Hand-over after the visit to the orthopaedic supply house.

They sell components to the workshops that build above-knee legs, and they want a microprocessor-controlled prosthetic knee. It resists and releases the joint; it doesn't have to drive it. Their wearers are active people of up to 150 kg who walk at changing speeds, take stairs and slopes, sit, kneel and sometimes jog. The knee must tell by itself when it carries weight and when it swings. About 1,200 a year. It is a premium product: price matters less than trust in it.

What they need:
- Strength to ISO 10328, level P7: 5,300 N ultimate load down through the upper connection.
- 150 N m of resistance to bending, from straight to 70 degrees, and 150 N m against over-extension when the toe is loaded.
- At least 110 degrees of bend, and a free swing at up to 350 degrees a second.
- If the power fails, the leg must not fold under the wearer.
- Above, the workshops fit their usual adapter on a standard four-sided male pyramid: 16 mm across its top, flanks at 15 degrees, on a dome of 25 mm radius. Below goes a 30 mm pylon tube, which must not turn under 50 N m.
- Build height, from dome to the end of the tube, no more than 260 mm, so that shorter people can wear it. Straight, it must fit within 80 mm across and 110 mm front to back, to go under trousers.
- Less than 1.8 kg.
- Five days on a charge, from a USB-C lead.
- IP67, for rain, sweat and puddles, from -10 to 40 °C.

Our means are those of any maker of precision devices: sheet metal, welding, printing, grinding, machining and assembly in house; outside, foundries, forges, moulders, composite shops, spring makers, heat treaters, platers, board assemblers and the bearing, seal and motor catalogues.

# The design

**How much brake, and where**

The hard number is 150 N m of braking in a space no wider than 80 mm. I compare three brakes. A friction drum of 27 mm radius needs 150 / 0.027 = 5.6 kN at its rim. At a friction of 0.3 that means pressing it with 19 kN, which no small battery motor does quickly. A rotary vane 38 mm wide, between radii of 17.5 and 27, has 361 mm² at 22 mm, so it works at about 19 MPa and has to seal that along straight edges and corners. A plain cylinder sees much the same pressure, but its seals are round and bought. I take the cylinder.

It stands in the calf, with its lower pivot 167 mm under the knee axis and its rod eye on a crank of 28 mm, 25 degrees above the level behind the knee. The lever is then 23.5 mm straight, 25 at 60 degrees and 22 at 70. The bore is 22 mm, or 380 mm², so 150 N m on the straight knee takes 150,000 / 23.5 / 380 = 16.8 MPa. A relief valve opens at 21 MPa, or 8 kN, and that force sizes the pins, rod, ears and lugs. The price of this crank is that the lever shrinks late: 13.7 mm at 90 degrees, and none at about 115, where the damper passes dead centre.

**Oil that must come back**

One 7075 housing holds the working bore and both valves, and a spring-loaded accumulator sits in the foot that is screwed in under it. The wall at the housing's waist is 3 mm, so the hoop stress is 21 × 11 / 3 = 77 MPa. Beside the drilled galleries it is higher; I estimate 170 MPa at the widest one, to be proved by pressure tests.

The rod is 8 mm thick and sinks 41.5 mm, so it drives out 2.1 ml. The accumulator takes 4.5 ml, which leaves room for cold, heat and a reserve.

Swing is the delicate case. Near 35 degrees the lever is 28 mm, so 350 degrees a second moves the piston at 171 mm/s, and the 330 mm² above it must fill at 56 cm³/s. A small ball check with 4 mm² open would pass it at 14 m/s and lose about 1.7 bar, and the oil would give off air. I use a disc check valve with about 12 mm² open, under a 6 mm gallery and a port milled into the bore. I estimate a loss of 0.5 bar, against 1.1 bar in the accumulator.

Flexion and extension have a rotary spool each, because the wearer needs them set separately. Opposed ports cancel the oil's side load, so the motor turns little more than the friction of one O-ring on a 5 mm spool. A 63:1 gear motor rated at 0.01 N m, with a peak of 0.035, does that, and at 240 rpm it covers the 90 degrees in about 65 ms. Two nested springs push the rod out with 46 N on the straight knee, which helps the shin forward.

**One shell, no seams**

I could hide a frame under a cover. But 1.5 mm of plastic round the calf weighs about 100 g, and it brings a seam. So the shin's outer skin is the frame, with a wall of about 3 mm. The room inside is wider than its 44 mm opening, so a cutter can't clear it out, and a pressure die's steel core couldn't be drawn. A356 cast in a gravity die round a sand core gives that hollow, and 1,200 a year carries the die. The bores, the thrust pads and the face of the extension stop are milled.

Over-extension goes into a milled land on a shelf ahead of the axle. The head meets it over about 7.3 × 24 mm at a 23 mm lever: 6.5 kN, or 37 MPa. Two polyurethane bumpers stand 0.7 mm proud and give for 2 degrees first. The shelf itself is left as cast, so each bumper gets a shim picked between 0.1 and 1.7 mm.

The head is milled from 7075 and turns on a hollow 16 mm axle of 420 stainless. The bearings are full-complement needle cups, since they carry the damper's 8 kN and the body while hardly turning. Acetal washers take the sideways force, for which I allow a quarter of the wearer's weight, 370 N. The pyramid is hardened 420, held by four M5 screws.

At the bottom, a 7075 receiver takes the pylon 33.1 mm deep. Its neck, 34.5 over 30 mm, has a section modulus of about 1,700 mm³, so 150 N m bends it with 88 MPa. A slit collar with one M5 screw grips the tube.

**Knowing stance from swing**

Weight is read where all of it passes: at the upper end of a 2.1 mm wall of the receiver, just beyond the tube's end, with a full strain gauge bridge in front and one behind. Their sum is the load, and their difference tells heel from toe. A ring magnet in the head turns past two Hall sensors in the left cheek for the angle.

All electronics stay on the shin or in the damper, so no wire crosses the knee. The controller sits in a sealed box on the front wall, and six keyed leads plug into its ends. All but the battery's are drawn, with their 5 mm plugs on, through 5.5 mm ways. Only the motor lead bends in use, in a slack loop beside the damper, which rocks through 12 degrees.

Two 18500 cells give 14.8 Wh. At an average of 0.1 W, five days take 12 Wh. If the battery drops out, a 470 mF capacitor turns the flexion valve to stance: 0.6 W for 65 ms is 0.04 J, and it has about 0.3 J to give.

The boxes and caps are moulded, in single-cavity tools at this volume. Bearings, seals, check and relief valves, motors, cells and connectors are bought.

**Putting it in through the back**

The damper is built, filled under vacuum and tested as a closed unit, then its rod eye is pinned to the head. The receiver goes on from below. Battery and controller enter through the rear opening and are screwed down. Head and damper are lowered between the cheeks together. The lower pin goes in from the left, behind a circlip, and has a thread for a puller; the axle follows from the same side. Angle and button boards go in last, with a snap-in cap over each; two lower caps close the pivot pin on the left and the charging port on the right.

The valve motors have a lid of their own, so one can be changed with the oil shut in. The valves must be held down while the motors' plate is off, as the accumulator's 0.85 bar on 78 mm² pushes each up with about 7 N; the fork for that is still to be drawn. The battery is less kind: with no hatch in the shell, changing it means taking head, damper and controller out. That stays open: either the shell gets a hatch, or the supply house agrees to send knees to us for new cells.

**Against the brief**

- 5,300 N, ISO 10328 P7: to be tested. The spot to watch is the blend inside the receiver's gauged wall, where I estimate 195 MPa against about 220 for a life of three million cycles.
- 150 N m against bending to 70 degrees: to be tested. The relief pressure gives 177 N m at the least, at 70, but the housing has still to prove that it bears that pressure. The brake falls to 110 at 90 degrees and to nothing near 115, so deep kneeling isn't braked; whether their wearers can do without it, we have still to ask.
- 150 N m against over-extension: to be tested. The land sees 37 MPa, but the cast shelf under it also bends, at an estimated 85 MPa.
- 110 degrees of bend: met, 125.
- Swing at 350 degrees a second: to be tested, as the refill is an estimate.
- Power failure: the capacitor sets stance; to be tested.
- Telling stance from swing: the sensors are drawn; the switching is to be proved on wearers at changing speeds, on stairs and slopes, and jogging.
- Pyramid: met, 16 mm across under the crown's bevel, flanks at 15 degrees, dome radius 25 mm. 30 mm tube: met, bore 30.05 mm. 50 N m of twist: about 66 by calculation, to be tested.
- Build height: met, 232.6 mm of 260. Width and depth: met, 72 and 100 mm of 80 and 110.
- Mass: met as drawn, about 1.6 kg against 1.8; to be weighed.
- Five days: not shown yet. New cells cover the 12 Wh, but worn to 80% they hold 11.8, and less in frost. The 0.1 W is to be measured and brought down, or the cells changed sooner.
- USB-C: met, behind the right lower cap.
- IP67: to be tested. The shell is open behind and drains below, so boards, cells and motors each sit behind O-rings, a gasket, cable seals or a weld, and the gauges are bought sealed.
- -10 to 40 °C: to be tested. The accumulator has almost no room left with the oil at 85 °C, and its spring is then near its limit in kneeling. So the controller warns at 70 °C and keeps the knee in stance above 80.
- Price: not costed.

design.py (build123d, millimetres) builds the pieces and their assembly, and ends with product, the parts list, where each made piece names the folder of its shop programs. Its other words: bodies: what moves as one, the first standing still; joins: how the copies of a body hold; joints: a tree, each at 0 in the pose drawn; holds_by: the pair that keeps a setting, or hand, or load; loose: taken away before the rest moves; stops: copies that meet at the end of a range; loops: pins that close a linkage; springs: their two ends; cables: drawn only; order: each copy with the way it comes from, and how far; show: about six seconds of the product at work; stands: false if it is held, hung or bolted down; mounted: what a wall, door or bench holds; part_of: the larger machine; carries: the load of its use; yearly: how many are made in a year; spec: the ratings, loads, sizes and flows of such a product; turn: leaves its place by turning; drives: what moves each axis; tools: tool points with their payload. Part 1 of 4:

FILE: design.py
import functools
import math
from bisect import bisect
from itertools import accumulate
from typing import NamedTuple

from build123d import *


# Axes. The calf is at +x, the wearer's left at -y.
KNEE_Z, FLEXION = 230, 125
PIVOT_X, PIVOT_Z = 1, 63
HEAD_TILT = 7  # the pyramid leans back when the knee is straight
CRANK, CRANK_RISE = 28, 25  # the rod eye from the knee axis, and its angle above the level
OVERRUN = 2  # degrees that the bumpers give before the head lies on the frame's stop
RELIEF_BAR, ROD_RELIEF_BAR = 210, 100  # under and over the piston: 188 N m in flexion, 78 in extension
BUILD_HEIGHT = 232.6  # from the top of the dome to the tube stop

# Shin frame: shell and frame in one piece
SKIN = [  # z, front, back, half width, x of the widest line, fullness in front and behind
    (26.5, -20.5, 21, 20.5, 0, 2.0, 2.0),
    (28.5, -24.5, 26, 24, 0, 2.2, 2.2),
    (34, -27.5, 32.5, 26.5, 1, 2.6, 2.4),
    (44, -29, 39.5, 28.5, 2, 2.6, 2.5),
    (63, -30.5, 46, 30, 3, 2.6, 2.7),
    (95, -33, 52, 32.5, 6, 2.6, 2.9),
    (123, -35, 55.5, 34.5, 9, 2.6, 3.0),
    (135, -36, 54, 35, 9, 2.6, 3.0),
    (152, -37.5, 44, 34, 6, 2.7, 3.1),
    (168, -39, 37.5, 33, 2, 2.7, 3.2),
    (190, -41, 33.5, 32.5, -2, 2.8, 3.4),
    (222, -44, 35, 34.5, -3, 2.7, 3.1),
    (238, -43, 35, 34.5, -2, 2.6, 2.9),
    (249, -37.5, 32, 32.5, -1, 2.5, 2.6),
    (257, -29, 25, 28, 0, 2.4, 2.4),
    (262, -18, 16, 21.5, 0, 2.3, 2.3),
    (264, -8, 7, 12, 0, 2.0, 2.0),
]
CREASES = [  # height, and the line (z, x) along which it sweeps up each side
    (1.0, [(140, -24), (166, -22), (176, -17), (186, -8), (195, 2), (204, 13), (216, 27)]),
    (1.0, [(60, -13), (126, -12), (144, -10), (156, -6), (166, 3), (175, 13), (194, 29)]),
    (0.4, [(100, 1), (123, 1), (135, 4), (143, 10), (152, 20), (162, 30)]),
]
CREASE_RISE, CREASE_FALL, CREASE_FADE = 12, 4, 16
WALL = 3.1
SOLE_Z = SKIN[0][0]
SLOT_Y, SLOT_FRONT, SLOT_Z, SLOT_R = 22, -21.5, 130, 13  # the opening over and behind the knee
CHEEK_Z, PAD_Y, PAD_D = 208, 20.3, 33  # solid cheeks with thrust pads
EYE_A, EYE_B, EYE_TILT, EYE_Y = 21, 16.5, 42, 35.5  # the oval round each button
EYE_EDGE = 0.6
EYE_SEAL, EYE_LEDGE_Y, EYE_FLOOR_Y, CATCH_DEEP, CATCH_W = 1.2, 31.3, 28, 0.6, 1.5
AXLE_SEAT_Y, AXLE_SCREW_ROOM, KEY_PLAY, EYE_SCREW_X, BOARD_THREAD_L = 26, 20, 0.05, 14.5, 3.7
HALL_R, HALL_TURNS, HALL_POCKET, HALL_Y = 13.2, (-45, 45), 4.6, 22  # sine and cosine: their ratio gives the angle at any gap
CUP_Y, LUG_D, CUP_D, CUP_FOOT_D, CUP_H = 11.8, 18.5, 27, 32, 24  # the lugs of the lower pivot
CUP_FLARE, FLARE_END, STRUT_T = {-1: (30, 21), 1: (23, 17.5)}, (49, 30.5), 9  # two cones and a strut lead the damper's 8 kN off the lugs
CUP_SEAT_D, CUP_SEAT_Y, CUP_EDGE = 25.2, 26.6, 5  # the dished surround lets a fingernail under the cap's rim
CUP_BORE, CUP_CATCH_D, CUP_CATCH_Y = 20, 20.9, 23.3  # the groove, as wide as the circlip's, takes the bead of the cap
CUP_FLOOR_Y, CUP_BACK_Y = {-1: 23.3, 1: 18.5}, {-1: 21, 1: CUP_Y}  # the pin's circlip lies on the left, the port on the right
PORT_SCREW_X, PORT_LEAD_Y, LEAD_BOSS = 7.5, 20.4, (10.5, 5.8)  # the cast boss stays clear of the damper's foot
CHEEK_LEAD_DROP, LEAD_SLANT, PLUG_WAY_D = 15.2, 30, 5.5  # each lead goes through the frame with its plug on
FLOOR_Z, BOSS_Z = 48, 52  # the floor that takes the tube receiver
FLOOR_DOME = [(31, BOSS_Z), (44, 48.5), (57, 30)]  # diameters and heights: it bears the 146 N m of a loaded toe
SUMP = [(14, FLOOR_Z), (25, 33), (25, 20)]
DRAIN_AT, DRAIN_RISE, DRAIN_D, DRAIN_L = (17, 0, 28.2), 37, 4, 13  # from the sump into the mouth
MOUTH_D, MOUTH_Z, GAUGE_WAY = 38.6, 40.5, (17.4, 230)  # room round the gauges; radius and angle of their lead's way
SHELF_X, SHELF_T, RIB_Y, RIB_W, RIB_Z = -18, 5, 9.5, 11, 193.5  # seats of the bumpers
HAUNCH_FOOT, SHELF_R = 3, 3  # the haunches' lower edge, and the radius of the shelf's roots
LAND_X, LAND_W = (-28, -19.3), 24
BUMPER, BUMPER_SUNK, BUMPER_AT, BUMPER_PROUD, BUMPER_PLAY = (6, 12, 3.5), 2, (-25, 15.4), 0.7, 0.8
BUMPER_SHIM = 0.9  # picked from 0.1 to 1.7, so that each bumper on the cast shelf stands its 0.7 over the milled stop
BOX_LUG, BOX_LUG_STOCK, BOX_LUG_CUTTER, BOX_LUG_REACH, BOX_LUG_FOOT = (8, 12, 12), 1, 16, 21.5, 1.2  # the controller's lugs are cast full and milled

# Knee head, square to its top face
HEAD_W, HEAD_TOP, HEAD_FRONT, HUB_R, DRUM_R = 38, 23, -18, 17.5, 27
STOP_DROP = 4.5  # the stop of extension lies so far under the axis
EAR_FOOT, EAR_SLOPE, EAR_R = (38.5, 4.5), 35, 8  # the ears' back slopes down to the heel
EAR_W, FORK_W, FORK_X, HEAD_CORNER = 26, 12.2, 15, 2.1
HEEL = [(30, 4.5), (40, 4.5), (44, -4.5), (35, -11), (12, -4)]  # x and z from the axis, knee straight
HEEL_FACE, HEEL_MID = 29, 28  # where its face comes to lie in full flexion, ahead of and under the axis
FLUTES, FLUTE_PITCH, FLUTE_W, FLUTE_DEEP, FLUTE_RUN_OUT, FLUTE_ARC = 5, 5.5, 2.5, 3, 10, (150, 175)  # they run out 2.8 short of the stop's edge
NEEDLE_BEARING_BORE, NEEDLE_BEARING_OD, NEEDLE_BEARING_L = 16, 22, 12  # HN1612, full complement: twice the static rating of a caged cup
NEEDLE_BEARING_NEEDLE, NEEDLE_BEARING_N, NEEDLE_BEARING_WALL = 2, 28, 1.0
NEEDLE_Y, LIP_SEAL_W = 3.2, 3
THRUST_T, THRUST_SUNK, WASHER_BORE = 1.75, 0.5, 16.5
MAGNET, MAGNET_DEEP, MAGNET_PLAY = (24, 29, 2.5), 2.7, 0.05
AXLE_D, AXLE_HEAD_D, AXLE_HEAD_T, AXLE_FLATS = NEEDLE_BEARING_BORE, 19, 1.9, 17
AXLE_THREAD, AXLE_THREAD_L, AXLE_BORE, AXLE_SCREW_L, RUN_OUT = 8, 12, 11, 10, 2
PIN_D, PIN_HEAD_D, PIN_HEAD_T, PIN_FLAT, PIN_GROOVE, PIN_END = 8, 15, 1.5, 6.15, (6, 0.75), 2.5
PIVOT_D, PIVOT_L, PIVOT_FLOOR_Y, PULLER = 10, 38, 17.5, (5, 7)  # the thread in its end takes a screw to draw it out
CIRCLIP_Y, CIRCLIP_SLOT = 20.8, 1.1
INTERNAL_CIRCLIP_T, INTERNAL_CIRCLIP_LUG, INTERNAL_CIRCLIP_B = 1, 3.2, 1.4  # DIN 472, 10 x 1
INTERNAL_CIRCLIP_HOLE, INTERNAL_CIRCLIP_GROOVE, INTERNAL_CIRCLIP_GAP = 1.2, 10.4, 2.9
KEY = 4  # hexagon socket of the axle screw

# Pyramid: the standard four-sided prosthetic male pyramid on its dome
PLATE_W, PLATE_R, PLATE_T, DOME_R, DOME_TOP = 36, 8, 7, 25, 36
PYRAMID_H, PYRAMID_W, NECK_D, CROWN_D, CROWN_EDGE = 10.5, 16, 15.5, 19, 1.2
FLANK, ROOT_R = 15, 2.5
PLATE_SCREW, PLATE_SEAT, PILOT_D, PILOT_L, PILOT_DEEP = 11.5, 2.5, 10, 2, 2.5

# Tube receiver and clamp: for the standard 30 mm pylon
TUBE_D, SLEEVE_D, RECEIVER_SLIT = 30.05, 34.5, 18  # the neck has no step: 146 N m bend it with 85 MPa
SHANK_D, SHANK_CONE, RECEIVER_TOP, STOP_R = 36, (26.5, 31), 44, 0.4
TUBE_STOP = round(KNEE_Z + DOME_TOP * math.cos(math.radians(HEAD_TILT)) - BUILD_HEIGHT, 1)
RECEIVER_SCREWS, RECEIVER_SEAT = (15.2, 11.4), 38.3
STOP_BORE, STOP_LIP, GAUGED_BORE, GAUGED_D, GAUGED_SPAN, GAUGED_R = 28, 0.6, 30.4, 34.6, (34.3, 41.3), 1  # the thin wall that carries the gauges
BLEND_R = 1.4  # inside that wall; its foot ends where the screws' heads begin
COLLAR_H, COLLAR_D, COLLAR_SHIFT, COLLAR_EDGE, SLIT = 24, (43, 48), 1, 1, 2
CLAMP_X, CLAMP_Z, CLAMP_SEAT, CLAMP_THREAD, CLAMP_CLEAR, CLAMP_SPOT = 19.1, 12, 6, 5, 5.2, (7, 7.6)
CLAMP_FLAT, CLAMP_FLAT_H, FLAT_RUN_OUT = 15.9, 16.5, 2.5  # a flat keys the collar, and leaves a wall all round its thread
GAUGE, GAUGE_Z = (0.3, 8, 3.2), 37  # here a load reads the same, whether it comes through the stop or through the clamp

# Damper, from the lower pivot along its own axis (z) and to its rear (x)
BODY_FRONT, BODY_WAIST, BODY_BACK, BODY_W, BODY_TOP = -15, 14, 35.5, 40, 110
BODY_R, WAIST_R, BACK_R, SHOULDER_X, SHOULDER_Z = 14, 6, 18, 29.5, 97
BODY_Z, STEP_Z, BLOCK_Z, BODY_END_D = 17, 24, 59.5, 28
BORE_D, BORE_Z, RELIEF_D, RELIEF_Z, STORE_Z = 22, 35.5, 23, 103.3, 30  # working bore and accumulator
FOOT_THREAD, FOOT_THREAD_Z = 24, 28.3
SHIM_BORE, SHIM_T = 24.1, 0.3  # picked from 0.05 to 0.55, so that the foot is tight with its eye across
RING_ROOM, RING_DEEP, FOOT_RING_D, FOOT_RING_L = 2.1, 1.2, 24.8, 2.5
FOOT_RAMP_L, SLEEVE_RAMP_L, SPOOL_RAMP_L = 0.9, 0.5, 0.8  # lead-ins of the O-rings of foot and spool
GALLERY, GALLERY_D, PORT_D, PLUG_L, EXPANDED = (7, 14.5), 4, 3, 3.5, 0.02  # oil ways
UPPER_PORT_Z, LOWER_PORT_Z, INLET_Z, OUTLET_Z = 104.9, 44, 72, 64.5
CHECK_VALVE_Z, CARTRIDGE_Y, FILL_HEAD, FILL_SEAT_D = 66.9, 4, (7, 1.5), 7.5
REFILL_D, REFILL_PORT, REFILL_PORT_AT = 6, (12, 3.2), (9.2, 57)  # the rod side's gallery; diameter and height of the scallop that opens it into the bore, radius and angle of its centre
CHECK_LAND, CHECK_EDGE, CHECK_DISC, CHECK_LIFT, CHECK_CAGE = 3, 0.6, (4.4, 0.4), 1, 0.5  # the check valves: seat ring, its chamfer, disc, lift and the bars of the cage
LOWER_CHECK_Z, LOWER_CHECK_LAND = 31, 2.6  # the lower one has a shorter ring, so that its cage ends at the floor on which the springs stand
BYPASS, BYPASS_VALVE, BYPASS_Z, BYPASS_PORT = (-6, 14.5), (66, 12), 56.5, (2.5, 20)  # the rod side's relief: gallery, valve's seat and length, outlet, port and its slant
VALVE_X, VALVE_Y, VALVE_D, VALVE_Z, SUMP_D, SUMP_Z = 21, 9, 10, 66.5, 7, 62.8  # both lands of a sleeve are alike, so the oil gives it no thrust
RECESS_D, RECESS_RAMP = 10.8, 0.8  # lets the sleeve's lower O-ring pass the cross hole
POCKET, POCKET_R, POCKET_Z, GASKET_LAP, GASKET_PLAY, GASKET_T, GASKET_SUNK = (12.8, 33), 4.1, 78, 1.2, 0.15, 1, 0.8
SPOOL_D, SPOOL_HOLE, SPOOL_HOLE_Z, SPOOL_COLLAR, COLLAR_ROOM = 5, 3, 72.8, (7.4, 0.8), (7.6, 0.9)
SLEEVE_TOP, SLEEVE_KEY, KEY_SLOT = 79, (2.45, 1.2), (2.5, 2.7, 1.4)  # the sleeves centre the motor plate, whose slots clock them
VALVE_TURN, STOP_LUG, LUG_AT, LUG_RELIEF = 90, (2, 4.7), 135, 0.8  # the spool's lug runs in a notch of its sleeve, from open to shut
WINDOW_D, WAIST_L, FINE_GROOVE, SPOOL_GLAND = 2.5, 3.2, (0.75, 1.4), 0.82
NOTCH_W, NOTCH_DEEP, NOTCH_AT = 0.4, 0.23, 60  # meter the stance once the ports have parted: 0.19 mm2 at 60 degrees, none at 85
LEAK_GROOVE, LEAK_HOLE = (74, 74.7), (1.2, 73.7)  # lead the leak oil off, so that the spool's O-ring sees 3 bar at most
MOTOR, MOTOR_GEARS, MOTOR_CAN, MOTOR_SHAFT, MOTOR_SCREWS, MOTOR_PILOT = (10, 12, 26.5), 9, 12, (3, 2.5, 5.5), 9, 4
ENCODER_SOCKET, ENCODER_PLUG, ENCODER_WALL = (7, 2, 2.2), (6.4, 2, 1.2), 0.4
MOTOR_PLATE_T, MOTOR_SEAT, PLATE_PLAY, SHAFT_PLAY = 4, 2.5, 0.15, 0.04
LEAD_X, LEAD_WAY_TOP, THERMISTOR, THERMISTOR_X, WELL_DEEP = 27.6, 90, (2, 4), 24.4, 6  # the motor lead goes down with its plug on; its thermistor lies beside it
CAP_TOP, CAP_CONE = 121, (13, 33.5, 111)
CAP_SEAT_Z, CAP_PILOT_Z, CAP_RING_Z = 114.3, 106, 107
CAP_SEAM, SEAM_GAP = (-17.6, 30), 0.2  # centre and radius of the seam between the cylinder's cap and the motors' lid
CAP_SCREWS = [(0, side * 15.7) for side in (1, -1)]  # M4, across the bore's middle: 1.8 kN each at the rod side's relief
MOTOR_LID_SCREWS = [(12.3, side * 16.3) for side in (1, -1)]
ROD_D, ROD_THREAD, ROD_THREAD_L, GUIDE_L, WIPER, WIPER_LIP = 8, 6, 8, 5.5, (12, 2.3), (10.8, 0.8)
ROD_WAY_D, ROD_SEAL_OD, ROD_SEAL_H, ROD_EDGE = 8.2, 14, 4, 0.15
ROD_NICKEL, ROD_CHROME = 15, 25  # microns; the rod is ground under size by them
ROD_EYE_R, ROD_EYE_W, ROD_EYE_NECK = 8.5, 12, 17.5
PISTON_Z, PISTON_SEAT, PISTON_RING, PISTON_TOP, PISTON_GAP = 93, 98.2, 99.3, 103, 0.15  # at the stop it is still 2.2 from the cap
GLIDE_GROOVE, GLIDE_RING, GLIDE_CORD, BAND, BAND_Z = (17.1, 2.2), (0.95, 2), 1.8, (0.5, 3.2), 94.2  # PTFE seal on its O-ring, and guide band
PISTON_SKIRT_D, PISTON_BOSS_D, PISTON_BOSS_Z, PISTON_PINS = 19.2, 12.4, 94.5, 11
FOOT_R, FOOT_W, FOOT_NECK_Z, FOOT_THREAD_SPAN, FOOT_TOP, BUSH_EDGE = 10, 20.2, 14.5, (19.5, 27.4), 28.6, 0.6
FOOT_STEP_W, FOOT_STEP_Z = 22.4, 9.4
# The accumulator's 4.5 ml: 1.35 in reserve (the cold of -10 C takes 0.57 of it), 2.1 for the rod, and 1.08 for oil at 85 C
STORE_D, STORE_FLOOR, SPRING_ROOM_D, SPRING_FLOOR, VENT = 20, 10.7, 15, 7.7, (3, 3, 8.6)
FLOAT_Z, FLOAT_RING, FLOAT_SEAT, FLOAT_TOP = 20.8, 21.6, 24.7, 25.7  # the accumulator's piston
# Two springs, one in the other, push with 46 N when the knee is straight. A stride works them over 400 and 380 MPa; kneeling takes them to 47 and 44% of their wire's strength.
ASSIST = {"wire": 1.4, "outer": 18.8, "active_coils": 9.5, "free_length": 100, "fitted_length": round(PISTON_SEAT - BORE_Z, 1)}
INNER_ASSIST = {**ASSIST, "wire": 1.1, "outer": 15.2, "active_coils": 12}
STORE = {"wire": 1.2, "outer": 14.5, "active_coils": 2.7, "free_length": 25, "fitted_length": round(FLOAT_SEAT - SPRING_FLOOR, 1)}
FLANGED_BUSH_COMPOSITE_BORE, FLANGED_BUSH_COMPOSITE_OD, FLANGED_BUSH_COMPOSITE_L = 10, 12, 9  # lower pivot
FLANGED_BUSH_COMPOSITE_FLANGE, FLANGED_BUSH_COMPOSITE_WALL, FLANGED_BUSH_COMPOSITE_CH = 18, 1.0, 0.6
WRAPPED_BUSH_BORE, WRAPPED_BUSH_OD, WRAPPED_BUSH_L, WRAPPED_BUSH_WALL, WRAPPED_BUSH_CH = 8, 10, 12, 1.0, 0.6  # rod eye
LEAD_IN, EDGE, THREAD_START = 0.4, 0.3, 0.7  # chamfers
RING_RAMP = 20  # the angle of an O-ring's lead-in, to ISO 3601-2
MATCHED, SLIP, RUN, LOOSE = 0.01, 0.02, 0.04, 0.1  # taken off the shaft: ground to its mate, a slip fit, a running fit, a loose fit
TIGHT = 0.05  # put on the shaft: a press fit

# Caps and buttons: the upper ones from the floors of their pockets, the lower cones from the middle plane
DISH_RIM, DISH_LOW = 7.4, 5.3
DISH_WALL, DISH_EDGE, DISH_ROOM, SKIRT_FOOT = 1.3, 2, 4.9, 0.95
BARB, BARB_L, BARB_RAMP, BARB_TOP = 0.4, 4, 0.8, 1.05  # beyond the seat, long, and its heights
BRIDGE, BRIDGE_SLIT = (18, 1.6), 1.1  # each barb stands on a springy strip of the skirt
PRY_W, PRY_GAP, PRY_DEEP, PRY_Z = 4, 0.55, 1.15, 6.4  # takes a hook that draws the cap
GATE_GAP = 0.6  # a flat on the rim keeps the gate's vestige off the frame
BUTTON, BUTTON_X, BUTTON_TOP = (23, 11), 1.8, 7.8
BUTTON_LAP, BUTTON_FLANGE, BUTTON_WALL, SWITCH_GAP = 1.2, 0.8, 1, 0.3
LAMP_X, LAMP_D = 5.6, 2.4
PIPE_D, PIPE_L, PIPE_HOLE = 1.8, 4.8, 1.5
CONE_D, CONE_RIM_Y, CONE_TIP_Y = 26, 29, 31.6
CONE_PLUG_Y, CONE_NECK_D, CONE_GRIP_Y, CONE_WALL, CONE_ROOF, CONE_PLAY = 23.4, 21.6, 28, 1.65, 1.6, 0.15
BEAD_D, BEAD_Y, BEAD_BACK, CONE_RING_D, CONE_RING_Y = 20.7, (23.9, 24.1), 0.4, 18.5, 24.9  # the bead snaps 0.35 behind the frame's edge, and takes about 30 N to draw
BOARD_T, SWITCH = 1, (5.2, 1.5)

# Battery and controller
CELL, CELL_Y, CELL_Z, STRIP = (18.4, 49.5), 9.3, 1.7, (6, 26, 0.2)
CELL_POLE, PAPER_T, PAPER_W, CELL_PAD = (6.6, 1.2), 0.25, 10, (8, 28, 1.5)
PROTECTION, PROTECTION_X, PROTECTION_Z = (2.3, 6, 30), 8.35, 11.5
TAIL_W, TAIL_X, TAIL_Z, TAIL_LAP = 2, 5.3, 10.5, 4
PACK_AT, PACK_TILT, PACK_R, PACK_H, PACK_WALL, PACK_FLOOR = (25.2, 0, 53), 12.5, 10.8, 53, 1.4, 1.5
PACK_WAIST_R, PACK_EAR, PACK_EAR_T, PACK_LEAD_X, PACK_LID_T, PACK_PLUG = 3.6, -11.5, 2.5, 6.8, 1.3, 0.7
TAPE, TAPE_Z = (1.2, 8, 24), 38
BOX_AT, BOX_TILT, BOX, BOX_R, BOX_WALL, BOX_END, BOX_FLOOR = (-29.7, 0, 127), 4.7, (98, 30, 9), 4, 1.6, 2.6, 1.2
BOX_BEVEL, EAR_BEVEL = (4.5, 2.2), 0.8  # so it stands 1.5 from the cored wall, and 1.6 from the damper in kneeling
BOX_CORNER = (BOX_FLOOR / 2, 1)  # radii round the floor, inside and outside; the outer one stays under the plugs' mouths
BOX_EAR, BOX_EAR_D, BOX_EAR_T, BOX_STEP, BOX_LID_T, BOX_LIP = (15, 17.8), 6, 2, (0.6, 2), 1.4, (1, 2.6, 0.55)
BOX_RAMP_L, LIP_RAMP_L, LID_RING_Z = 0.7, 0.8, 1.2  # lead-ins of the lid's O-ring, and its place between them
LID_EARS, LID_EAR_Y, LID_EAR_T, BOX_PLAY = (-32, 38), 16.8, 4.6, 0.6
BOX_LEADS = {"gauge": (-1, 8), "port": (-1, 0), "battery": (-1, -8), "motor": (1, 8), "left": (1, 0), "right": (1, -8)}  # end of the box, and place across it
BOX_LEAD_Z, SOCKET, SOCKET_LAP, PLUG, PLUG_NOSE = 3.9, (5.4, 4.6, 5.2), 2.8, (5, 10), (3.6, 4)
MAIN_BOARD, MAIN_BOARD_Z, MAIN_SCREW_X, BOARD_PROPS, INSERT = (82, 25), 4.6, 28, (71, 18), (3, 3)
BEEPER, BEEPER_AT, VIBRATOR, VIBRATOR_AT = (9, 1.9), (22, -7.2), (8, 2.7), (-17.5, -5.5)
RESERVE, RESERVE_AT = (21, 14, 3.2), (-2, 3)
RESERVE_PADS, VIBRATOR_PADS, WIRE_PITCH, LEAD_PLUG_AT = (-15.5, 8.2), (-6.4, -6.2), 3.6, (1, 8.3)
CABLE_D, MOTOR_CABLE_D, SEAL_L, SEAL_SQUEEZE, PACK_SEAL_D = 2, 3, 3, 0.4, 3.5
DRAFT, INSIDE_R = 0.6, 0.5  # of the mouldings

# Places that follow from the sizes
EYE_X, EYE_Z = CRANK * math.cos(math.radians(CRANK_RISE)), KNEE_Z + CRANK * math.sin(math.radians(CRANK_RISE))
LEAN = math.degrees(math.atan2(EYE_X - PIVOT_X, EYE_Z - PIVOT_Z))
DAMPER_L = round(math.hypot(EYE_X - PIVOT_X, EYE_Z - PIVOT_Z), 2)
NEEDLE_SEAT = NEEDLE_BEARING_OD - 0.03  # R7, as a drawn cup wants it in aluminium
WIPER_Z = CAP_TOP - WIPER_LIP[1] - WIPER[1]
SEAL_TOP = CAP_PILOT_Z + GUIDE_L + ROD_SEAL_H + 0.5
ROD_L = round(DAMPER_L - ROD_EYE_NECK - PISTON_TOP, 2)
ROD_GROUND_D = round(ROD_D - RUN - 2 * (ROD_NICKEL + ROD_CHROME) / 1000, 2)
HEAD = Location((0, 0, KNEE_Z), (0, HEAD_TILT, 0))
DAMPER = Location((PIVOT_X, 0, PIVOT_Z), (0, LEAN, 0))
PACK = Location(PACK_AT, (0, PACK_TILT, 0))
CONTROLLER = Location(Plane(BOX_AT, x_dir=Vector(0, 0, 1).rotate(Axis.Y, -BOX_TILT), z_dir=Vector(1, 0, 0).rotate(Axis.Y, -BOX_TILT)))
SIDES = (-1, 1)
EYE = {s: Plane((0, 0, KNEE_Z), x_dir=Vector(1, 0, 0).rotate(Axis.Y, -EYE_TILT), z_dir=(0, s, 0)) for s in SIDES}
CUP = {s: Plane((PIVOT_X, 0, PIVOT_Z), x_dir=(1, 0, 0), z_dir=(0, s, 0)) for s in SIDES}
CLAMP = Plane((CLAMP_X, 0, CLAMP_Z), z_dir=(0, 1, 0))
ACROSS = {s: Plane((0, 0, 0), x_dir=(1, 0, 0), z_dir=(0, s, 0)) for s in SIDES}
UP, DOWN = (Align.CENTER, Align.CENTER, Align.MIN), (Align.CENTER, Align.CENTER, Align.MAX)
CLEAR, COUNTERBORE = {1.6: 1.8, 2: 2.2, 2.5: 2.9, 3: 3.4, 4: 4.3, 5: 5.5}, {1.6: 3.5, 3: 6, 4: 7.3, 5: 9}
PITCH = {1.6: 0.35, 2: 0.4, 2.5: 0.45, 3: 0.5, 4: 0.7, 5: 0.8, 6: 1, 8: 1, 24: 1}


def on(place, x, y, z):
    """A point of a placed piece, in the product."""
    return tuple(round(v, 4) for v in ((place.location if isinstance(place, Plane) else place) * Pos(x, y, z)).position)


def way(place, x, y, z):
    return tuple(round(b - a, 4) for a, b in zip(on(place, 0, 0, 0), on(place, x, y, z)))


def polar(r, angle):
    return r * math.cos(math.radians(angle)), r * math.sin(math.radians(angle))


def in_head(x, z, knee=0):
    """A point given level with the knee at that angle, square to the head's top face."""
    return polar(math.hypot(x, z), math.degrees(math.atan2(z, x)) + HEAD_TILT + knee)


EAR = polar(CRANK, CRANK_RISE + HEAD_TILT)


# Features that the pieces share

def bar(d, z0, z1, mode=Mode.ADD):
    with Locations((0, 0, (z0 + z1) / 2)):
        Cylinder(d / 2, abs(z1 - z0), mode=mode)


def bore(d, z0, z1):
    bar(d, z0, z1, Mode.SUBTRACT)


def taper(d0, z0, d1, z1, mode=Mode.SUBTRACT):
    with Locations((0, 0, (z0 + z1) / 2)):
        Cone(*((d0 / 2, d1 / 2) if z1 > z0 else (d1 / 2, d0 / 2)), abs(z1 - z0), mode=mode)


def lead_in(d, z, size=LEAD_IN, sense=1):
    """A chamfer on the mouth of a hole in a face at z that looks toward sense."""
    taper(d, z - sense * size, d + 2 * size, z)


def ramp_rise(length):
    return length * math.tan(math.radians(RING_RAMP))


def ring_ramp(d, z, length, sense=1):
    """The flat lead-in that squeezes an O-ring into a bore."""
    taper(d, z - sense * length, d + 2 * ramp_rise(length), z)


def drill(d, z0, z1):
    """A drilled hole, with the drill's point beyond z1."""
    bore(d, z0, z1)
    taper(d, z1, 0, z1 + math.copysign(0.3 * d, z1 - z0))


def groove(root, outside, z0, z1):
    with BuildSketch(Plane.XY.offset(z0)) as ring:
        Circle(outside / 2)
        Circle(root / 2, mode=Mode.SUBTRACT)
    extrude(ring.sketch, amount=z1 - z0, mode=Mode.SUBTRACT)


def rims(*circles):
    """The round edges about z that have these diameters and heights."""
    return [e for e in edges().filter_by(GeomType.CIRCLE) for d, z in circles
            if abs(2 * e.radius - d) < 0.005 and (e.arc_center - Vector(0, 0, z)).length < 0.005]


def prism(outline, z0, z1, mode=Mode.ADD, place=Plane.XY, draft=0):
    extrude(place.offset(z0) * outline, amount=z1 - z0, dir=place.z_dir, taper=draft, mode=mode)


def socket(key, z0, z1):
    with Locations((0, 0, (z0 + z1) / 2)):
        for turn in (0, 60, 120):
            Box(key, key / math.sqrt(3), abs(z1 - z0), rotation=(0, 0, turn + 90), mode=Mode.SUBTRACT)


class Drilling(NamedTuple):
    at: tuple
    along: tuple
    d: float
    depth: float
    tap: float = 0
    tap_depth: float = 0


def tapped(at, along, size, length):
    return Drilling(at, along, round(size - PITCH[size], 2), round(length + 1.6 * PITCH[size], 1), size, length)


def drill_holes(holes):
    for hole in holes:
        with Locations(Plane(hole.at, z_dir=hole.along)):
            drill(hole.d, 0, hole.depth)
            if hole.tap:
                bore(hole.tap, 0, hole.tap_depth)


@functools.cache
def rounded(length, width, r, x=0):
    with BuildSketch() as outline:
        with Locations((x, 0)):
            RectangleRounded(length, width, r)
    return outline.sketch


@functools.cache
def oval(less, x=0):
    with BuildSketch() as outline:
        with Locations((x, 0)):
            Ellipse(EYE_A - less, EYE_B - less)
    return outline.sketch


# The sculpted skin of the shin

def through(table, at):
    """The row of a table at a value of its first column, on curves that never overshoot the rows."""
    k = min(max(bisect([r[0] for r in table], at) - 1, 0), len(table) - 2)
    rate = lambda i: [(v - u) / (table[i + 1][0] - table[i][0]) for u, v in zip(table[i], table[i + 1])]
    mean = lambda i, j: [2 * p * q / (p + q) if p * q > 0 else 0 for p, q in zip(rate(max(i, 0)), rate(min(j, len(table) - 2)))]
    h = table[k + 1][0] - table[k][0]
    t = min(max((at - table[k][0]) / h, 0), 1)
    return [(1 + 2 * t) * (1 - t) ** 2 * a + t * (1 - t) ** 2 * h * p + t * t * (3 - 2 * t) * b + t * t * (t - 1) * h * q
            for a, b, p, q in zip(table[k], table[k + 1], mean(k - 1, k), mean(k, k + 1))]


def ease(t):
    t = min(max(t, 0), 1)
    return t * t * (3 - 2 * t)


@functools.cache
def creases_at(z):
    """Height, x and slant of each crease at that level."""
    return [(height * ease((line[-1][0] - z) / CREASE_FADE) * ease(2 * (z - line[0][0]) / (line[-1][0] - line[0][0])),
             through(line, z)[1], math.hypot(1, through(line, z + 0.5)[1] - through(line, z - 0.5)[1])) for height, line in CREASES]


def sculpted(x, y, z, half):
    """The side of a section with the creases on it, swelling to the rim of the oval."""
    flank = ease((y / half - 0.55) / 0.3)
    for height, middle, slant in creases_at(z):
        across = (x - middle) / slant
        ridge = ease(1 + across / CREASE_RISE) * (1 - ease(0.3 + across / CREASE_FALL))
        y += flank * height * (ridge - ease(1 - abs(across - CREASE_FALL) / CREASE_RISE) / 3)
    a, b = polar(math.hypot(x, z - KNEE_Z), math.degrees(math.atan2(z - KNEE_Z, x)) - EYE_TILT)
    return y + flank * (EYE_Y - y) * (1 - ease((math.hypot(a / EYE_A, b / EYE_B) - 0.9) / 1.3)) ** 2


def half_section(row, count, creased):
    """Points at even steps round one side of a section, from the front to the back."""
    z, front, back, half, widest, n_front, n_back = row
    fine, steps = [], 400
    for k in range(steps + 1):
        c, s = -math.cos(k * math.pi / steps), math.sin(k * math.pi / steps) * (0 < k < steps)
        n, reach = (n_front, front - widest) if c < 0 else (n_back, back - widest)
        r = (abs(c) ** n + s ** n) ** (-1 / n)
        fine.append((widest + reach * abs(c) * r, half * s * r))
    run, points = [0, *accumulate(math.dist(a, b) for a, b in zip(fine, fine[1:]))], []
    for k in range(count + 1):
        s = run[-1] * k / count
        i = min(bisect(run, s), steps) - 1
        x, y = (a + (b - a) * (s - run[i]) / (run[i + 1] - run[i]) for a, b in zip(fine[i], fine[i + 1]))
        points.append((x, sculpted(x, y, z, half) if creased else y, z))
    return points


def levels(rows, count):
    """Rows at even steps along the side."""
    run = [0, *accumulate(math.hypot(b[0] - a[0], b[3] - a[3]) for a, b in zip(rows, rows[1:]))]
    table = [(s, *r) for s, r in zip(run, rows)]
    return [through(table, run[-1] * k / count)[1:] for k in range(count + 1)]


def inset(rows, wall):
    """The rows of the room inside a wall."""
    fine, curves = levels(rows, 200), []
    for column, inward in ((1, 1), (2, -1), (3, -1)):
        slopes = [(b[column] - a[column]) / (b[0] - a[0]) for a, b in zip(fine, fine[1:])]
        curves.append([(r[0] - inward * wall * k / math.hypot(1, k), r[column] + inward * wall / math.hypot(1, k)) for r, k in zip(fine, slopes)])
    heights = [rows[0][0] + wall + 0.5, *(r[0] for r in rows[2:-2]), rows[-1][0] - wall - 1]
    return [(z, *(through(curve, z)[1] for curve in curves), *through(rows, z)[4:]) for z in heights]


def lofted(rows, along, around, creased=False):
    net = [half_section(row, around, creased) for row in levels(rows, along)]
    right = Face.make_surface_from_array_of_points(net, tol=0.08, min_deg=3, max_deg=3)
    sides = [right, right.mirror(Plane.XZ)]
    ends = ShapeList(edge for side in sides for edge in side.edges()).sort_by(Axis.Z)
    return Solid(Shell([*sides, Face(Wire(ends[:2])), Face(Wire(ends[-2:]))]))


@functools.cache
def skin():
    return lofted(SKIN, 160, 84, creased=True)


# Shin

LAND_Z = KNEE_Z - STOP_DROP
SHELF_Z = LAND_Z + BUMPER_PROUD - BUMPER[2]
RIB_X = -HEEL_FACE - BUMPER[2] + BUMPER_SUNK
HAUNCH_Y = RIB_Y + RIB_W / 2
SHELF_SEATS = [Location((BUMPER_AT[0], s * BUMPER_AT[1], SHELF_Z), (0, 0, 90)) for s in SIDES]
SHIM_SEATS = [seat * Pos(0, 0, -BUMPER_SHIM) for seat in SHELF_SEATS]
RIB_SEATS = [Location(Plane((RIB_X - BUMPER_SUNK, s * RIB_Y, KNEE_Z - HEEL_MID), x_dir=(0, 1, 0), z_dir=(1, 0, 0))) for s in SIDES]
BOX_LUG_Y, BOX_LUG_Z = BOX[1] / 2 + BOX_PLAY, BOX[2] - BOX_EAR_T
RECEIVER_HOLES = [(x * RECEIVER_SCREWS[0] / 2, y * RECEIVER_SCREWS[1] / 2) for x in SIDES for y in SIDES]
HALL_AT = [Rot(0, 0, turn) * Pos(HALL_R, 0) for turn in HALL_TURNS]
CHEEK_LEADS = {s: Plane((0, s * EYE_FLOOR_Y, KNEE_Z - CHEEK_LEAD_DROP), x_dir=(1, 0, 0), z_dir=Vector(0, 0, -1).rotate(Axis.X, -LEAD_SLANT * s)) for s in SIDES}
PORT_LEAD = Plane((PIVOT_X, PORT_LEAD_Y, PIVOT_Z + CUP_BORE / 2), x_dir=(1, 0, 0), z_dir=Vector(0, 0, 1).rotate(Axis.X, LEAD_SLANT))

@functools.cache
def frame_core(stock=0):
    """The room inside the frame, with its opening; the thrust pads and the stop stand higher by stock."""
    far, top = 75, 280
    with BuildPart() as core:
        add(lofted(inset(SKIN, WALL), 70, 36))
        with BuildSketch(Plane.YZ):  # cheeks
            Polygon((SLOT_Y, top), (SLOT_Y, CHEEK_Z), (SLOT_Y + 20, CHEEK_Z - 20), (SLOT_Y + 20, top), align=None)
            mirror(about=Plane.YZ)
        extrude(amount=far, both=True, mode=Mode.SUBTRACT)
        with BuildSketch(Plane.XY.offset(KNEE_Z)):  # opening on top
            with Locations((SLOT_FRONT, 0)):
                Rectangle(far - SLOT_FRONT, 2 * SLOT_Y, align=(Align.MIN, Align.CENTER))
            fillet(vertices().group_by(Axis.X)[0], SLOT_R)
        extrude(amount=top - KNEE_Z)
        with BuildSketch(Plane.YZ):  # opening behind
            with Locations((0, SLOT_Z)):
                Rectangle(2 * SLOT_Y, top - SLOT_Z, align=(Align.CENTER, Align.MIN))
            fillet(vertices().group_by(Axis.Y)[0], SLOT_R)
        extrude(amount=far)
        with BuildSketch(Plane.XZ):  # floor, and the shelf under the drum
            Polygon((-far, SUMP[-1][1]), *SUMP[::-1], (-far, FLOOR_Z), align=None)
            with Locations((SHELF_X, SHELF_Z)):
                Rectangle(far, SHELF_T, align=(Align.MAX, Align.MAX))
        extrude(amount=far, both=True, mode=Mode.SUBTRACT)
        with BuildSketch(Plane.YZ.offset(SHELF_X)):  # haunches carry the shelf from the ribs into the cheeks
            Polygon((HAUNCH_Y, SHELF_Z), (HAUNCH_Y, CHEEK_Z + HAUNCH_FOOT), (SLOT_Y, CHEEK_Z), (SLOT_Y + 1, CHEEK_Z),
                    (SLOT_Y + 1, SHELF_Z + 2 * SHELF_R), (SLOT_Y, SHELF_Z + 2 * SHELF_R), (SLOT_Y, SHELF_Z), align=None)
            fillet(vertices().sort_by_distance((SLOT_Y, SHELF_Z))[0], SHELF_R)
            mirror(about=Plane.YZ)
        extrude(amount=-far, mode=Mode.SUBTRACT)
        with Locations((sum(LAND_X) / 2, 0, LAND_Z + stock)):  # the stop
            Box(LAND_X[1] - LAND_X[0], LAND_W, SHELF_T, align=DOWN, mode=Mode.SUBTRACT)
        for upper, lower in zip(FLOOR_DOME, FLOOR_DOME[1:]):
            taper(*lower, *upper)
        prism(rounded(15, 9, 4, PACK_EAR + 3.5), -10, 0, Mode.SUBTRACT, Plane(PACK))  # seat of the battery
        with Locations(PACK * Pos(PACK_R + TAPE[0] + 0.3, 0, TAPE_Z)):  # pad behind the battery
            Box(10, TAPE[1] + 3, TAPE[2] + 3, align=(Align.MIN, Align.CENTER, Align.CENTER), mode=Mode.SUBTRACT)
        for s in SIDES:
            with BuildSketch(Plane.XZ.offset(s * RIB_Y)):  # ribs that stop flexion
                Polygon((-50, SHELF_Z - 1), (-50, RIB_Z - 8), (RIB_X, RIB_Z), (RIB_X, SHELF_Z - SHELF_T + RIB_X - SHELF_X + 4), (SHELF_X, SHELF_Z - SHELF_T + 1), align=None)
            extrude(amount=RIB_W / 2, both=True, mode=Mode.SUBTRACT)
            with Locations(EYE[s]):
                bore(PAD_D, PAD_Y - stock, SLOT_Y + 1)
            with Locations(CUP[s]):
                taper(CUP_D, CUP_BACK_Y[s], CUP_FOOT_D, CUP_BACK_Y[s] + CUP_H)
                taper(LUG_D, CUP_Y, LUG_D + 2, CUP_Y + CUP_H)
                taper(*CUP_FLARE[s], *FLARE_END)
            with Locations(CONTROLLER * Pos(BOX_EAR[0], s * (BOX_LUG_Y - BOX_LUG_STOCK + BOX_LUG[1] / 2), BOX_LUG_Z + BOX_LUG_STOCK)):  # lugs for the controller
                Box(*BOX_LUG, align=DOWN, mode=Mode.SUBTRACT)
        with Locations(PORT_LEAD):  # boss round the port lead's seal
            bore(LEAD_BOSS[0], 0, LEAD_BOSS[1])
        with Locations((PIVOT_X, -CUP_Y, PIVOT_Z)):  # strut under the left lug
            Box(STRUT_T, CUP_H, PIVOT_Z - FLOOR_Z + 1, align=(Align.CENTER, Align.MAX, Align.MAX), mode=Mode.SUBTRACT)
        with Locations(*RIB_SEATS):
            Box(BUMPER[0] + BUMPER_PLAY, BUMPER[1] + BUMPER_PLAY, BUMPER_SUNK + 0.1, align=UP)
        with Locations(*SHIM_SEATS):
            Box(BUMPER[0] + BUMPER_PLAY, 2 * (SHELF_X - BUMPER_AT[0]), BUMPER_SHIM + 0.1, align=UP)
    return core.part


def frame_holes():
    """What is drilled in the jig: the leads' ways, the drain, and the threads for battery and controller."""
    return [*(Drilling(on(lead, 0, 0, -6), way(lead, 0, 0, 1), PLUG_WAY_D, 24) for lead in CHEEK_LEADS.values()),
            Drilling(on(PORT_LEAD, 0, 0, -2), way(PORT_LEAD, 0, 0, 1), PLUG_WAY_D, LEAD_BOSS[1] + 3),
            Drilling(DRAIN_AT, tuple(Vector(1, 0, 0).rotate(Axis.Y, -DRAIN_RISE)), DRAIN_D, DRAIN_L),
            tapped(on(PACK, PACK_EAR, 0, 0), way(PACK, 0, 0, -1), 3, 6.5),
            *(tapped(on(CONTROLLER, BOX_EAR[0], s * BOX_EAR[1], BOX_LUG_Z), way(CONTROLLER, 0, 0, -1), 2.5, 5.3) for s in SIDES)]


@functools.cache
def axle_head(play=0):
    with BuildSketch() as outline:
        Circle(AXLE_HEAD_D / 2 + play)
        Rectangle(AXLE_HEAD_D + 2, AXLE_FLATS + 2 * play, mode=Mode.INTERSECT)
    return outline.sketch


def board_threads():
    return [tapped(on(place, end * x, 0, floor), way(place, 0, 0, -1), 2, BOARD_THREAD_L)
            for place, x, floor in ((EYE[-1], EYE_SCREW_X, EYE_FLOOR_Y), (EYE[1], EYE_SCREW_X, EYE_FLOOR_Y), (CUP[1], PORT_SCREW_X, CUP_FLOOR_Y[1])) for end in SIDES]


def make_shin_frame():
    with BuildPart() as frame:
        add(skin())
        add(frame_core(), mode=Mode.SUBTRACT)
        for s in SIDES:
            prism(oval(EYE_SEAL), EYE_FLOOR_Y, EYE_LEDGE_Y, Mode.SUBTRACT, EYE[s])
            prism(oval(EYE_SEAL - CATCH_DEEP), EYE_FLOOR_Y, EYE_FLOOR_Y + CATCH_W, Mode.SUBTRACT, EYE[s])  # takes the barbs of the cap
            prism(oval(0), EYE_LEDGE_Y, EYE_Y - EYE_EDGE, Mode.SUBTRACT, EYE[s])
            loft([EYE[s].offset(EYE_Y + k * EYE_EDGE) * oval(-(k + 1) * EYE_EDGE) for k in (-1, 2)], mode=Mode.SUBTRACT)
            with Locations(EYE[s]):
                bore(AXLE_D, 0, EYE_Y)
                lead_in(AXLE_D, AXLE_SEAT_Y, EDGE)
            with Locations(CUP[s]):
                bore(CUP_BORE, CUP_FLOOR_Y[s], CUP_SEAT_Y)
                bore(CUP_CATCH_D, CUP_CATCH_Y, CUP_CATCH_Y + CIRCLIP_SLOT)
                lead_in(CUP_BORE, CUP_SEAT_Y, EDGE)
                lead_in(CUP_SEAT_D, CUP_SEAT_Y + CUP_EDGE, CUP_EDGE)
        for reach, z in ((BOX_LUG_REACH, BOX_LUG_Z), (BOX_LUG_Y, BOX_LUG_FOOT)):  # tops and flanks of the controller's lugs
            prism(rounded(BOX_LUG[0] + BOX_LUG_CUTTER, 2 * reach, BOX_LUG_CUTTER / 2, BOX_EAR[0]), z, BOX[2], Mode.SUBTRACT, Plane(CONTROLLER))
        prism(axle_head(KEY_PLAY), AXLE_SEAT_Y, EYE_FLOOR_Y, Mode.SUBTRACT, EYE[-1])  # keys the axle
        with Locations(EYE[1]):
            bore(AXLE_SCREW_ROOM, AXLE_SEAT_Y, EYE_FLOOR_Y)
        with Locations(*[EYE[-1].location * at for at in HALL_AT]):
            bore(HALL_POCKET, HALL_Y, EYE_FLOOR_Y)
        with Locations(CUP[-1]):  # the pivot pin goes in from the left, into a blind hole on the right
            bore(PIVOT_D, -PIVOT_FLOOR_Y, CUP_FLOOR_Y[-1])
            bore(INTERNAL_CIRCLIP_GROOVE, CIRCLIP_Y, CIRCLIP_Y + CIRCLIP_SLOT)
        bore(MOUTH_D, SOLE_Z, MOUTH_Z)
        bore(SHANK_D, MOUTH_Z, RECEIVER_TOP)
        lead_in(SHANK_D, MOUTH_Z, sense=-1)
        with Locations(*RECEIVER_HOLES):
            bore(5, RECEIVER_TOP, BOSS_Z + 4.5)
        with Locations(polar(*GAUGE_WAY)):  # the gauge lead's way, off the line of the toe's and the heel's load
            bore(PLUG_WAY_D, SOLE_Z, BOSS_Z + 1)
        drill_holes([*board_threads(), *frame_holes()])
    return frame.part


def make_bumper():
    with BuildPart() as bumper:
        Box(*BUMPER, align=UP)
        chamfer(bumper.edges().group_by(Axis.Z)[-1], 0.5)
    return bumper.part


def make_tube_receiver():
    sleeve, shank, lip = SLEEVE_D - RUN, SHANK_D - RUN, TUBE_STOP + STOP_LIP
    wall = lip + (GAUGED_BORE - STOP_BORE) / 2
    with BuildPart() as receiver:
        bar(sleeve, 0, SHANK_CONE[0])
        taper(sleeve, SHANK_CONE[0], shank, SHANK_CONE[1], Mode.ADD)
        bar(shank, SHANK_CONE[1], RECEIVER_TOP)
        bore(TUBE_D, 0, TUBE_STOP)
        bore(STOP_BORE, TUBE_STOP, lip)
        taper(STOP_BORE, lip, GAUGED_BORE, wall)
        bore(GAUGED_BORE, wall, RECEIVER_SEAT)  # the gauged wall stands in line with the sleeve
        fillet(rims((GAUGED_BORE, wall), (GAUGED_BORE, RECEIVER_SEAT)), BLEND_R)
        with BuildSketch(Plane.XZ):
            with Locations((GAUGED_D / 2 + GAUGED_R, sum(GAUGED_SPAN) / 2)):
                SlotOverall(GAUGED_SPAN[1] - GAUGED_SPAN[0], 2 * GAUGED_R, rotation=90)
        revolve(axis=Axis.Z, mode=Mode.SUBTRACT)
        fillet(rims((TUBE_D, TUBE_STOP)), STOP_R)
        chamfer(rims((sleeve, 0), (TUBE_D, 0), (shank, RECEIVER_TOP)), EDGE)
        with Locations(*RECEIVER_HOLES):  # the heads lie beyond the tube stop
            bore(CLEAR[5], RECEIVER_SEAT, RECEIVER_TOP)
        with BuildSketch(Plane.YZ):
            SlotOverall(2 * RECEIVER_SLIT, SLIT, rotation=90)
        extrude(amount=SLEEVE_D, mode=Mode.SUBTRACT)
        with BuildSketch(Plane.XZ):  # the flat for the collar
            with Locations((CLAMP_FLAT - RUN + FLAT_RUN_OUT, 0)):
                SlotCenterToCenter(2 * CLAMP_FLAT_H, 2 * FLAT_RUN_OUT, rotation=90)
        extrude(amount=SLEEVE_D, both=True, mode=Mode.SUBTRACT)
        with Locations(CLAMP):  # room for the clamp screw's head
            bore(COUNTERBORE[CLAMP_THREAD], CLAMP_SEAT - 0.5, SLEEVE_D)
    return receiver.part


@functools.cache
def collar_bore():
    with BuildSketch() as outline:
        Circle(SLEEVE_D / 2)
        with Locations((CLAMP_FLAT, 0)):
            Rectangle(SLEEVE_D, SLEEVE_D, align=(Align.MIN, Align.CENTER), mode=Mode.SUBTRACT)
    return outline.sketch


def make_clamp_collar():
    with BuildPart() as collar:
        with Locations((COLLAR_SHIFT, 0)):
            taper(COLLAR_D[0], 0, COLLAR_D[1], COLLAR_H, Mode.ADD)
        fillet(collar.edges().filter_by(GeomType.CIRCLE), COLLAR_EDGE)
        prism(collar_bore(), 0, COLLAR_H, Mode.SUBTRACT)
        bore(SLEEVE_D, CLAMP_FLAT_H, COLLAR_H)
        lead_in(SLEEVE_D, COLLAR_H)
        with Locations((CLAMP_X, 0)):
            Box(16, SLIT, COLLAR_H, align=UP, mode=Mode.SUBTRACT)
        with Locations(CLAMP):
            bore(CLAMP_SPOT[0], -COLLAR_D[0], -CLAMP_SPOT[1])  # the thread ends on a flat, with no feather edge
            bore(CLAMP_THREAD, -CLAMP_SPOT[1], 0)
            bore(CLAMP_CLEAR, 0, CLAMP_SEAT)
            bore(COUNTERBORE[CLAMP_THREAD], CLAMP_SEAT, COLLAR_D[0])
    return collar.part


def make_strain_gauge():
    with BuildPart() as gauge:
        bar(GAUGED_D + 2 * GAUGE[0], 0, GAUGE[2])
        bore(GAUGED_D, 0, GAUGE[2])
        with Locations((GAUGED_D / 2, 0)):
            Box(4, GAUGE[1], GAUGE[2], align=UP, mode=Mode.INTERSECT)
    return gauge.part


# Knee head

def inside_corners(outline):
    """The vertices at which an outline turns inward."""
    sides = outline.face().outer_wire().order_edges()
    turns = [(a @ 1, (a % 1).cross(b % 0).Z) for a, b in zip(sides, [*sides[1:], sides[0]])]
    sense = sum((e @ (k / 8)).cross(e @ (k / 8 + 1 / 8)).Z for e in sides for k in range(8))
    return [v for v in outline.vertices() for at, turn in turns if (Vector(v) - at).length < 0.001 and turn * math.copysign(1, sense) < -0.05]


@functools.cache
def head_body():
    """Hub, drum and top block, seen from the left."""
    stop = [in_head(x, -STOP_DROP, -OVERRUN) for x in (-2 * DRUM_R, 0)]
    with BuildSketch() as outline:
        Circle(DRUM_R)
        Polygon(*stop, (0, HEAD_TOP), (-2 * DRUM_R, HEAD_TOP), align=None, mode=Mode.INTERSECT)
        Circle(HUB_R)
        Polygon((HEAD_FRONT, 0), (HUB_R, 0), (HUB_R, HEAD_TOP), (HEAD_FRONT, HEAD_TOP), align=None)
        fillet(inside_corners(outline.sketch_local), HEAD_CORNER)
    return outline.sketch


@functools.cache
def head_ears():
    """The same with the crank's ears and their heel."""
    foot = in_head(*EAR_FOOT)
    crest = (foot[0] - (HEAD_TOP - foot[1]) * math.tan(math.radians(EAR_SLOPE)), HEAD_TOP)
    with BuildSketch() as outline:
        Polygon((FORK_X, HEAD_TOP), (FORK_X, 0), (foot[0], 0), foot, crest, align=None)
        fillet(vertices().sort_by_distance(crest)[0], EAR_R)
        add(head_body())
        Polygon(*[in_head(*p) for p in HEEL[::-1]], align=None)
        fillet(inside_corners(outline.sketch_local), HEAD_CORNER)
    return outline.sketch


def head_holes():
    return [tapped((x * PLATE_SCREW, y * PLATE_SCREW, HEAD_TOP), (0, 0, -1), 5, 10.8) for x in SIDES for y in SIDES]


def make_knee_head():
    half, path = HEAD_W / 2, DRUM_R - FLUTE_DEEP + FLUTE_RUN_OUT
    with BuildPart() as head:
        prism(head_body(), -half, half, place=Plane.XZ)
        prism(head_ears(), -EAR_W / 2, EAR_W / 2, place=Plane.XZ)
        with Locations((FORK_X, 0)):
            Box(2 * CRANK, FORK_W, 4 * HEAD_TOP, align=(Align.MIN, Align.CENTER, Align.CENTER), mode=Mode.SUBTRACT)
        for k in range(FLUTES):
            with BuildSketch(Plane.XZ.offset((k - (FLUTES - 1) / 2) * FLUTE_PITCH)):
                SlotArc(Edge.make_circle(path, start_angle=FLUTE_ARC[0], end_angle=FLUTE_ARC[1]), 2 * FLUTE_RUN_OUT)
            extrude(amount=FLUTE_W / 2, both=True, mode=Mode.SUBTRACT)
        for s in SIDES:
            with Locations(ACROSS[s]):
                bore(NEEDLE_SEAT, 0, half)
                bore(PAD_D, half - THRUST_SUNK, half)
                lead_in(NEEDLE_SEAT, half - THRUST_SUNK, EDGE)
            with Locations(ACROSS[s].location * Pos(EAR[0], -s * EAR[1])):
                bore(PIN_D, 0, half)
                lead_in(PIN_D, EAR_W / 2)
        prism(magnet_ring(MAGNET_PLAY), half - THRUST_SUNK - MAGNET_DEEP, half, Mode.SUBTRACT, Plane.XZ)
        bore(PILOT_D, HEAD_TOP - PILOT_DEEP, HEAD_TOP)
        lead_in(PILOT_D, HEAD_TOP)
        drill_holes(head_holes())
    return head.part


@functools.cache
def magnet_ring(play=0):
    with BuildSketch() as ring:
        Circle(MAGNET[1] / 2 + play)
        Circle(MAGNET[0] / 2 - play, mode=Mode.SUBTRACT)
    return ring.sketch


NECK_Z = DOME_TOP - HEAD_TOP
CROWN_Z = NECK_Z + PYRAMID_H - CROWN_EDGE
PYRAMID_ROOT = PYRAMID_W / 2 - (CROWN_Z - NECK_Z) * math.tan(math.radians(FLANK))
DOME_CENTRE = NECK_Z - math.sqrt(DOME_R ** 2 - NECK_D ** 2 / 4)
DOME_FOOT = math.sqrt(DOME_R ** 2 - (PLATE_T - DOME_CENTRE) ** 2)


@functools.cache
def flank_cut():
    """What is taken off one side of the pyramid, down to the rounded root of its flank."""
    high = 2 * PYRAMID_H
    with BuildSketch() as outline:
        Polygon((PYRAMID_ROOT, NECK_Z), (PLATE_W, NECK_Z), (PLATE_W, NECK_Z + high), (PYRAMID_ROOT + high * math.tan(math.radians(FLANK)), NECK_Z + high), align=None)
        fillet(vertices().sort_by(Axis.X)[0], ROOT_R)
    return outline.sketch


def make_pyramid():
    top = NECK_Z + PYRAMID_H
    with BuildPart() as pyramid:
        prism(rounded(PLATE_W, PLATE_W, PLATE_R), 0, PLATE_T)
        with BuildSketch(Plane.XZ):
            with BuildLine():
                Polyline((NECK_D / 2, NECK_Z), (CROWN_D / 2, CROWN_Z), (CROWN_D / 2 - 2 * CROWN_EDGE, top), (0, top), (0, PLATE_T), (DOME_FOOT, PLATE_T))
                RadiusArc((DOME_FOOT, PLATE_T), (NECK_D / 2, NECK_Z), -DOME_R)
            make_face()
        revolve(axis=Axis.Z)
        for turn in range(0, 360, 90):
            with BuildSketch(Plane.XZ.rotated((0, 0, turn))):
                add(flank_cut())
            extrude(amount=PLATE_W, both=True, mode=Mode.SUBTRACT)
        bar(PILOT_D - LOOSE, -PILOT_L, 0)
        chamfer(rims((PILOT_D - LOOSE, -PILOT_L)), LEAD_IN)
        with GridLocations(2 * PLATE_SCREW, 2 * PLATE_SCREW, 2, 2):
            bore(CLEAR[5], 0, PLATE_SEAT)
            bore(COUNTERBORE[5], PLATE_SEAT, NECK_Z)
    return pyramid.part


def make_thrust_washer():
    with BuildPart() as washer:
        bar(PAD_D + 2 * TIGHT, 0, THRUST_T)
        bore(WASHER_BORE, 0, THRUST_T)
        chamfer(rims((PAD_D + 2 * TIGHT, THRUST_T)), LEAD_IN)  # leads the head in between the cheeks
    return washer.part


AXLE_L, AXLE_RING_D = 2 * AXLE_SEAT_Y, AXLE_D - 2 * FINE_GROOVE[0]


def make_knee_axle():
    d = AXLE_D - SLIP
    with BuildPart() as axle:
        prism(axle_head(), -AXLE_HEAD_T, 0)
        bar(d, 0, AXLE_L)
        for z in (0, AXLE_L - FINE_GROOVE[1]):  # O-rings here keep water from the boards; the second goes on after the axle is through
            groove(AXLE_RING_D, d + 1, z, z + FINE_GROOVE[1])
        drill(AXLE_BORE, -AXLE_HEAD_T, AXLE_L - AXLE_THREAD_L - 1)
        bore(AXLE_THREAD, 0, AXLE_L)
        chamfer(rims((d, AXLE_L - FINE_GROOVE[1])), EDGE)
    return axle.part


def make_axle_screw():
    with BuildPart() as screw:
        bar(AXLE_HEAD_D, -AXLE_HEAD_T, 0)
        bar(AXLE_THREAD, 0, AXLE_SCREW_L)
        groove(AXLE_THREAD - 2 * THREAD_START, AXLE_THREAD + 1, 0, RUN_OUT)
        chamfer(rims((AXLE_THREAD, AXLE_SCREW_L)), THREAD_START)
        socket(KEY, -AXLE_HEAD_T, AXLE_SCREW_L)
    return screw.part


def make_eye_pin():
    end, d = EAR_W + PIN_END, PIN_D - SLIP
    with BuildPart() as pin:
        bar(PIN_HEAD_D, -PIN_HEAD_T, 0)
        with Locations((-PIN_FLAT, 0)):  # the flat bears on the head, so that the pin turns with it
            Box(5, PIN_HEAD_D, 2 * PIN_HEAD_T, align=(Align.MAX, Align.CENTER, Align.MAX), mode=Mode.SUBTRACT)
        bar(d, 0, end)
        groove(d - 2 * EDGE, d + 1, 0, RUN_OUT / 2)  # for the grinding wheel
        groove(PIN_GROOVE[0], d + 1, EAR_W + 0.1, EAR_W + 0.1 + PIN_GROOVE[1])
        chamfer(rims((d, end)), LEAD_IN)
    return pin.part


PULLER_HOLE = tapped((0, 0, 0), (0, 0, 1), *PULLER)


def make_pivot_pin():
    d = PIVOT_D - SLIP
    with BuildPart() as pin:
        bar(d, 0, PIVOT_L)
        chamfer(rims((d, 0), (d, PIVOT_L)), LEAD_IN)
        drill_holes([PULLER_HOLE])
    return pin.part


# Damper

@functools.cache
def damper_outline(front, back, back_r):
    with BuildSketch() as outline:
        with Locations(((front + back) / 2, 0)):
            Rectangle(back - front, BODY_W)
        fillet(vertices().group_by(Axis.X)[-1], back_r)
        fillet(vertices().group_by(Axis.X)[0], BODY_R)
    return outline.sketch


WAIST, BLOCK = (-BODY_WAIST, BODY_WAIST, WAIST_R), (BODY_FRONT, BODY_BACK, BACK_R)


@functools.cache
def motor_pocket(more=0):
    return rounded(POCKET[0] + 2 * more, POCKET[1] + 2 * more, POCKET_R + more, VALVE_X)


@functools.cache
def shoulder():
    """What is taken off the top of the valve block, seen from the left."""
    with BuildSketch() as outline:
        with BuildLine():
            TangentArc((BODY_BACK, SHOULDER_Z), (SHOULDER_X, BODY_TOP), tangent=(0, 1))
            Polyline((SHOULDER_X, BODY_TOP), (BODY_BACK + 1, BODY_TOP), (BODY_BACK + 1, SHOULDER_Z), (BODY_BACK, SHOULDER_Z))
        make_face()
    return outline.sketch


class OilWay(NamedTuple):
    """A drilling that an expander plug shuts at its mouth."""
    mouth: Plane
    d: float
    depth: float


def oil_ways():
    """The flexion valve is on the left, the extension valve on the right; both open into the accumulator."""
    def from_side(s, z):
        return OilWay(Plane((GALLERY[0], s * BODY_W / 2, z), z_dir=(0, -s, 0)), PORT_D, BODY_W / 2 - 6.5)

    def from_back(s, z):
        aim = Vector(GALLERY[0] - VALVE_X, s * (GALLERY[1] - VALVE_Y)).normalized()
        mouth = Vector(VALVE_X, s * VALVE_Y, z) + aim * ((BODY_BACK - VALVE_X) / aim.X + 0.7)
        return OilWay(Plane(mouth, z_dir=aim), PORT_D, round((Vector(GALLERY[0], s * GALLERY[1], z) - mouth).length - 0.5, 1))

    def gallery(s, start, stop):
        return OilWay(Plane((GALLERY[0], s * GALLERY[1], start), z_dir=(0, 0, stop - start)), GALLERY_D, abs(stop - start))

    return [gallery(1, STEP_Z, CHECK_VALVE_Z), gallery(-1, STEP_Z, INLET_Z + 0.5),
            from_side(1, STORE_Z), from_side(-1, LOWER_PORT_Z),
            from_back(-1, INLET_Z), from_back(1, INLET_Z), from_back(1, OUTLET_Z),
            OilWay(Plane((*BYPASS, BODY_TOP), z_dir=(0, 0, -1)), GALLERY_D, BODY_TOP - BYPASS_VALVE[0] + 0.6),  # round the extension valve, through the rod side's relief
            OilWay(Plane((BODY_WAIST - 0.5, BYPASS[1], BYPASS_Z), z_dir=(-1, 0, 0)), PORT_D, BODY_WAIST - 0.5 - BYPASS[0])]
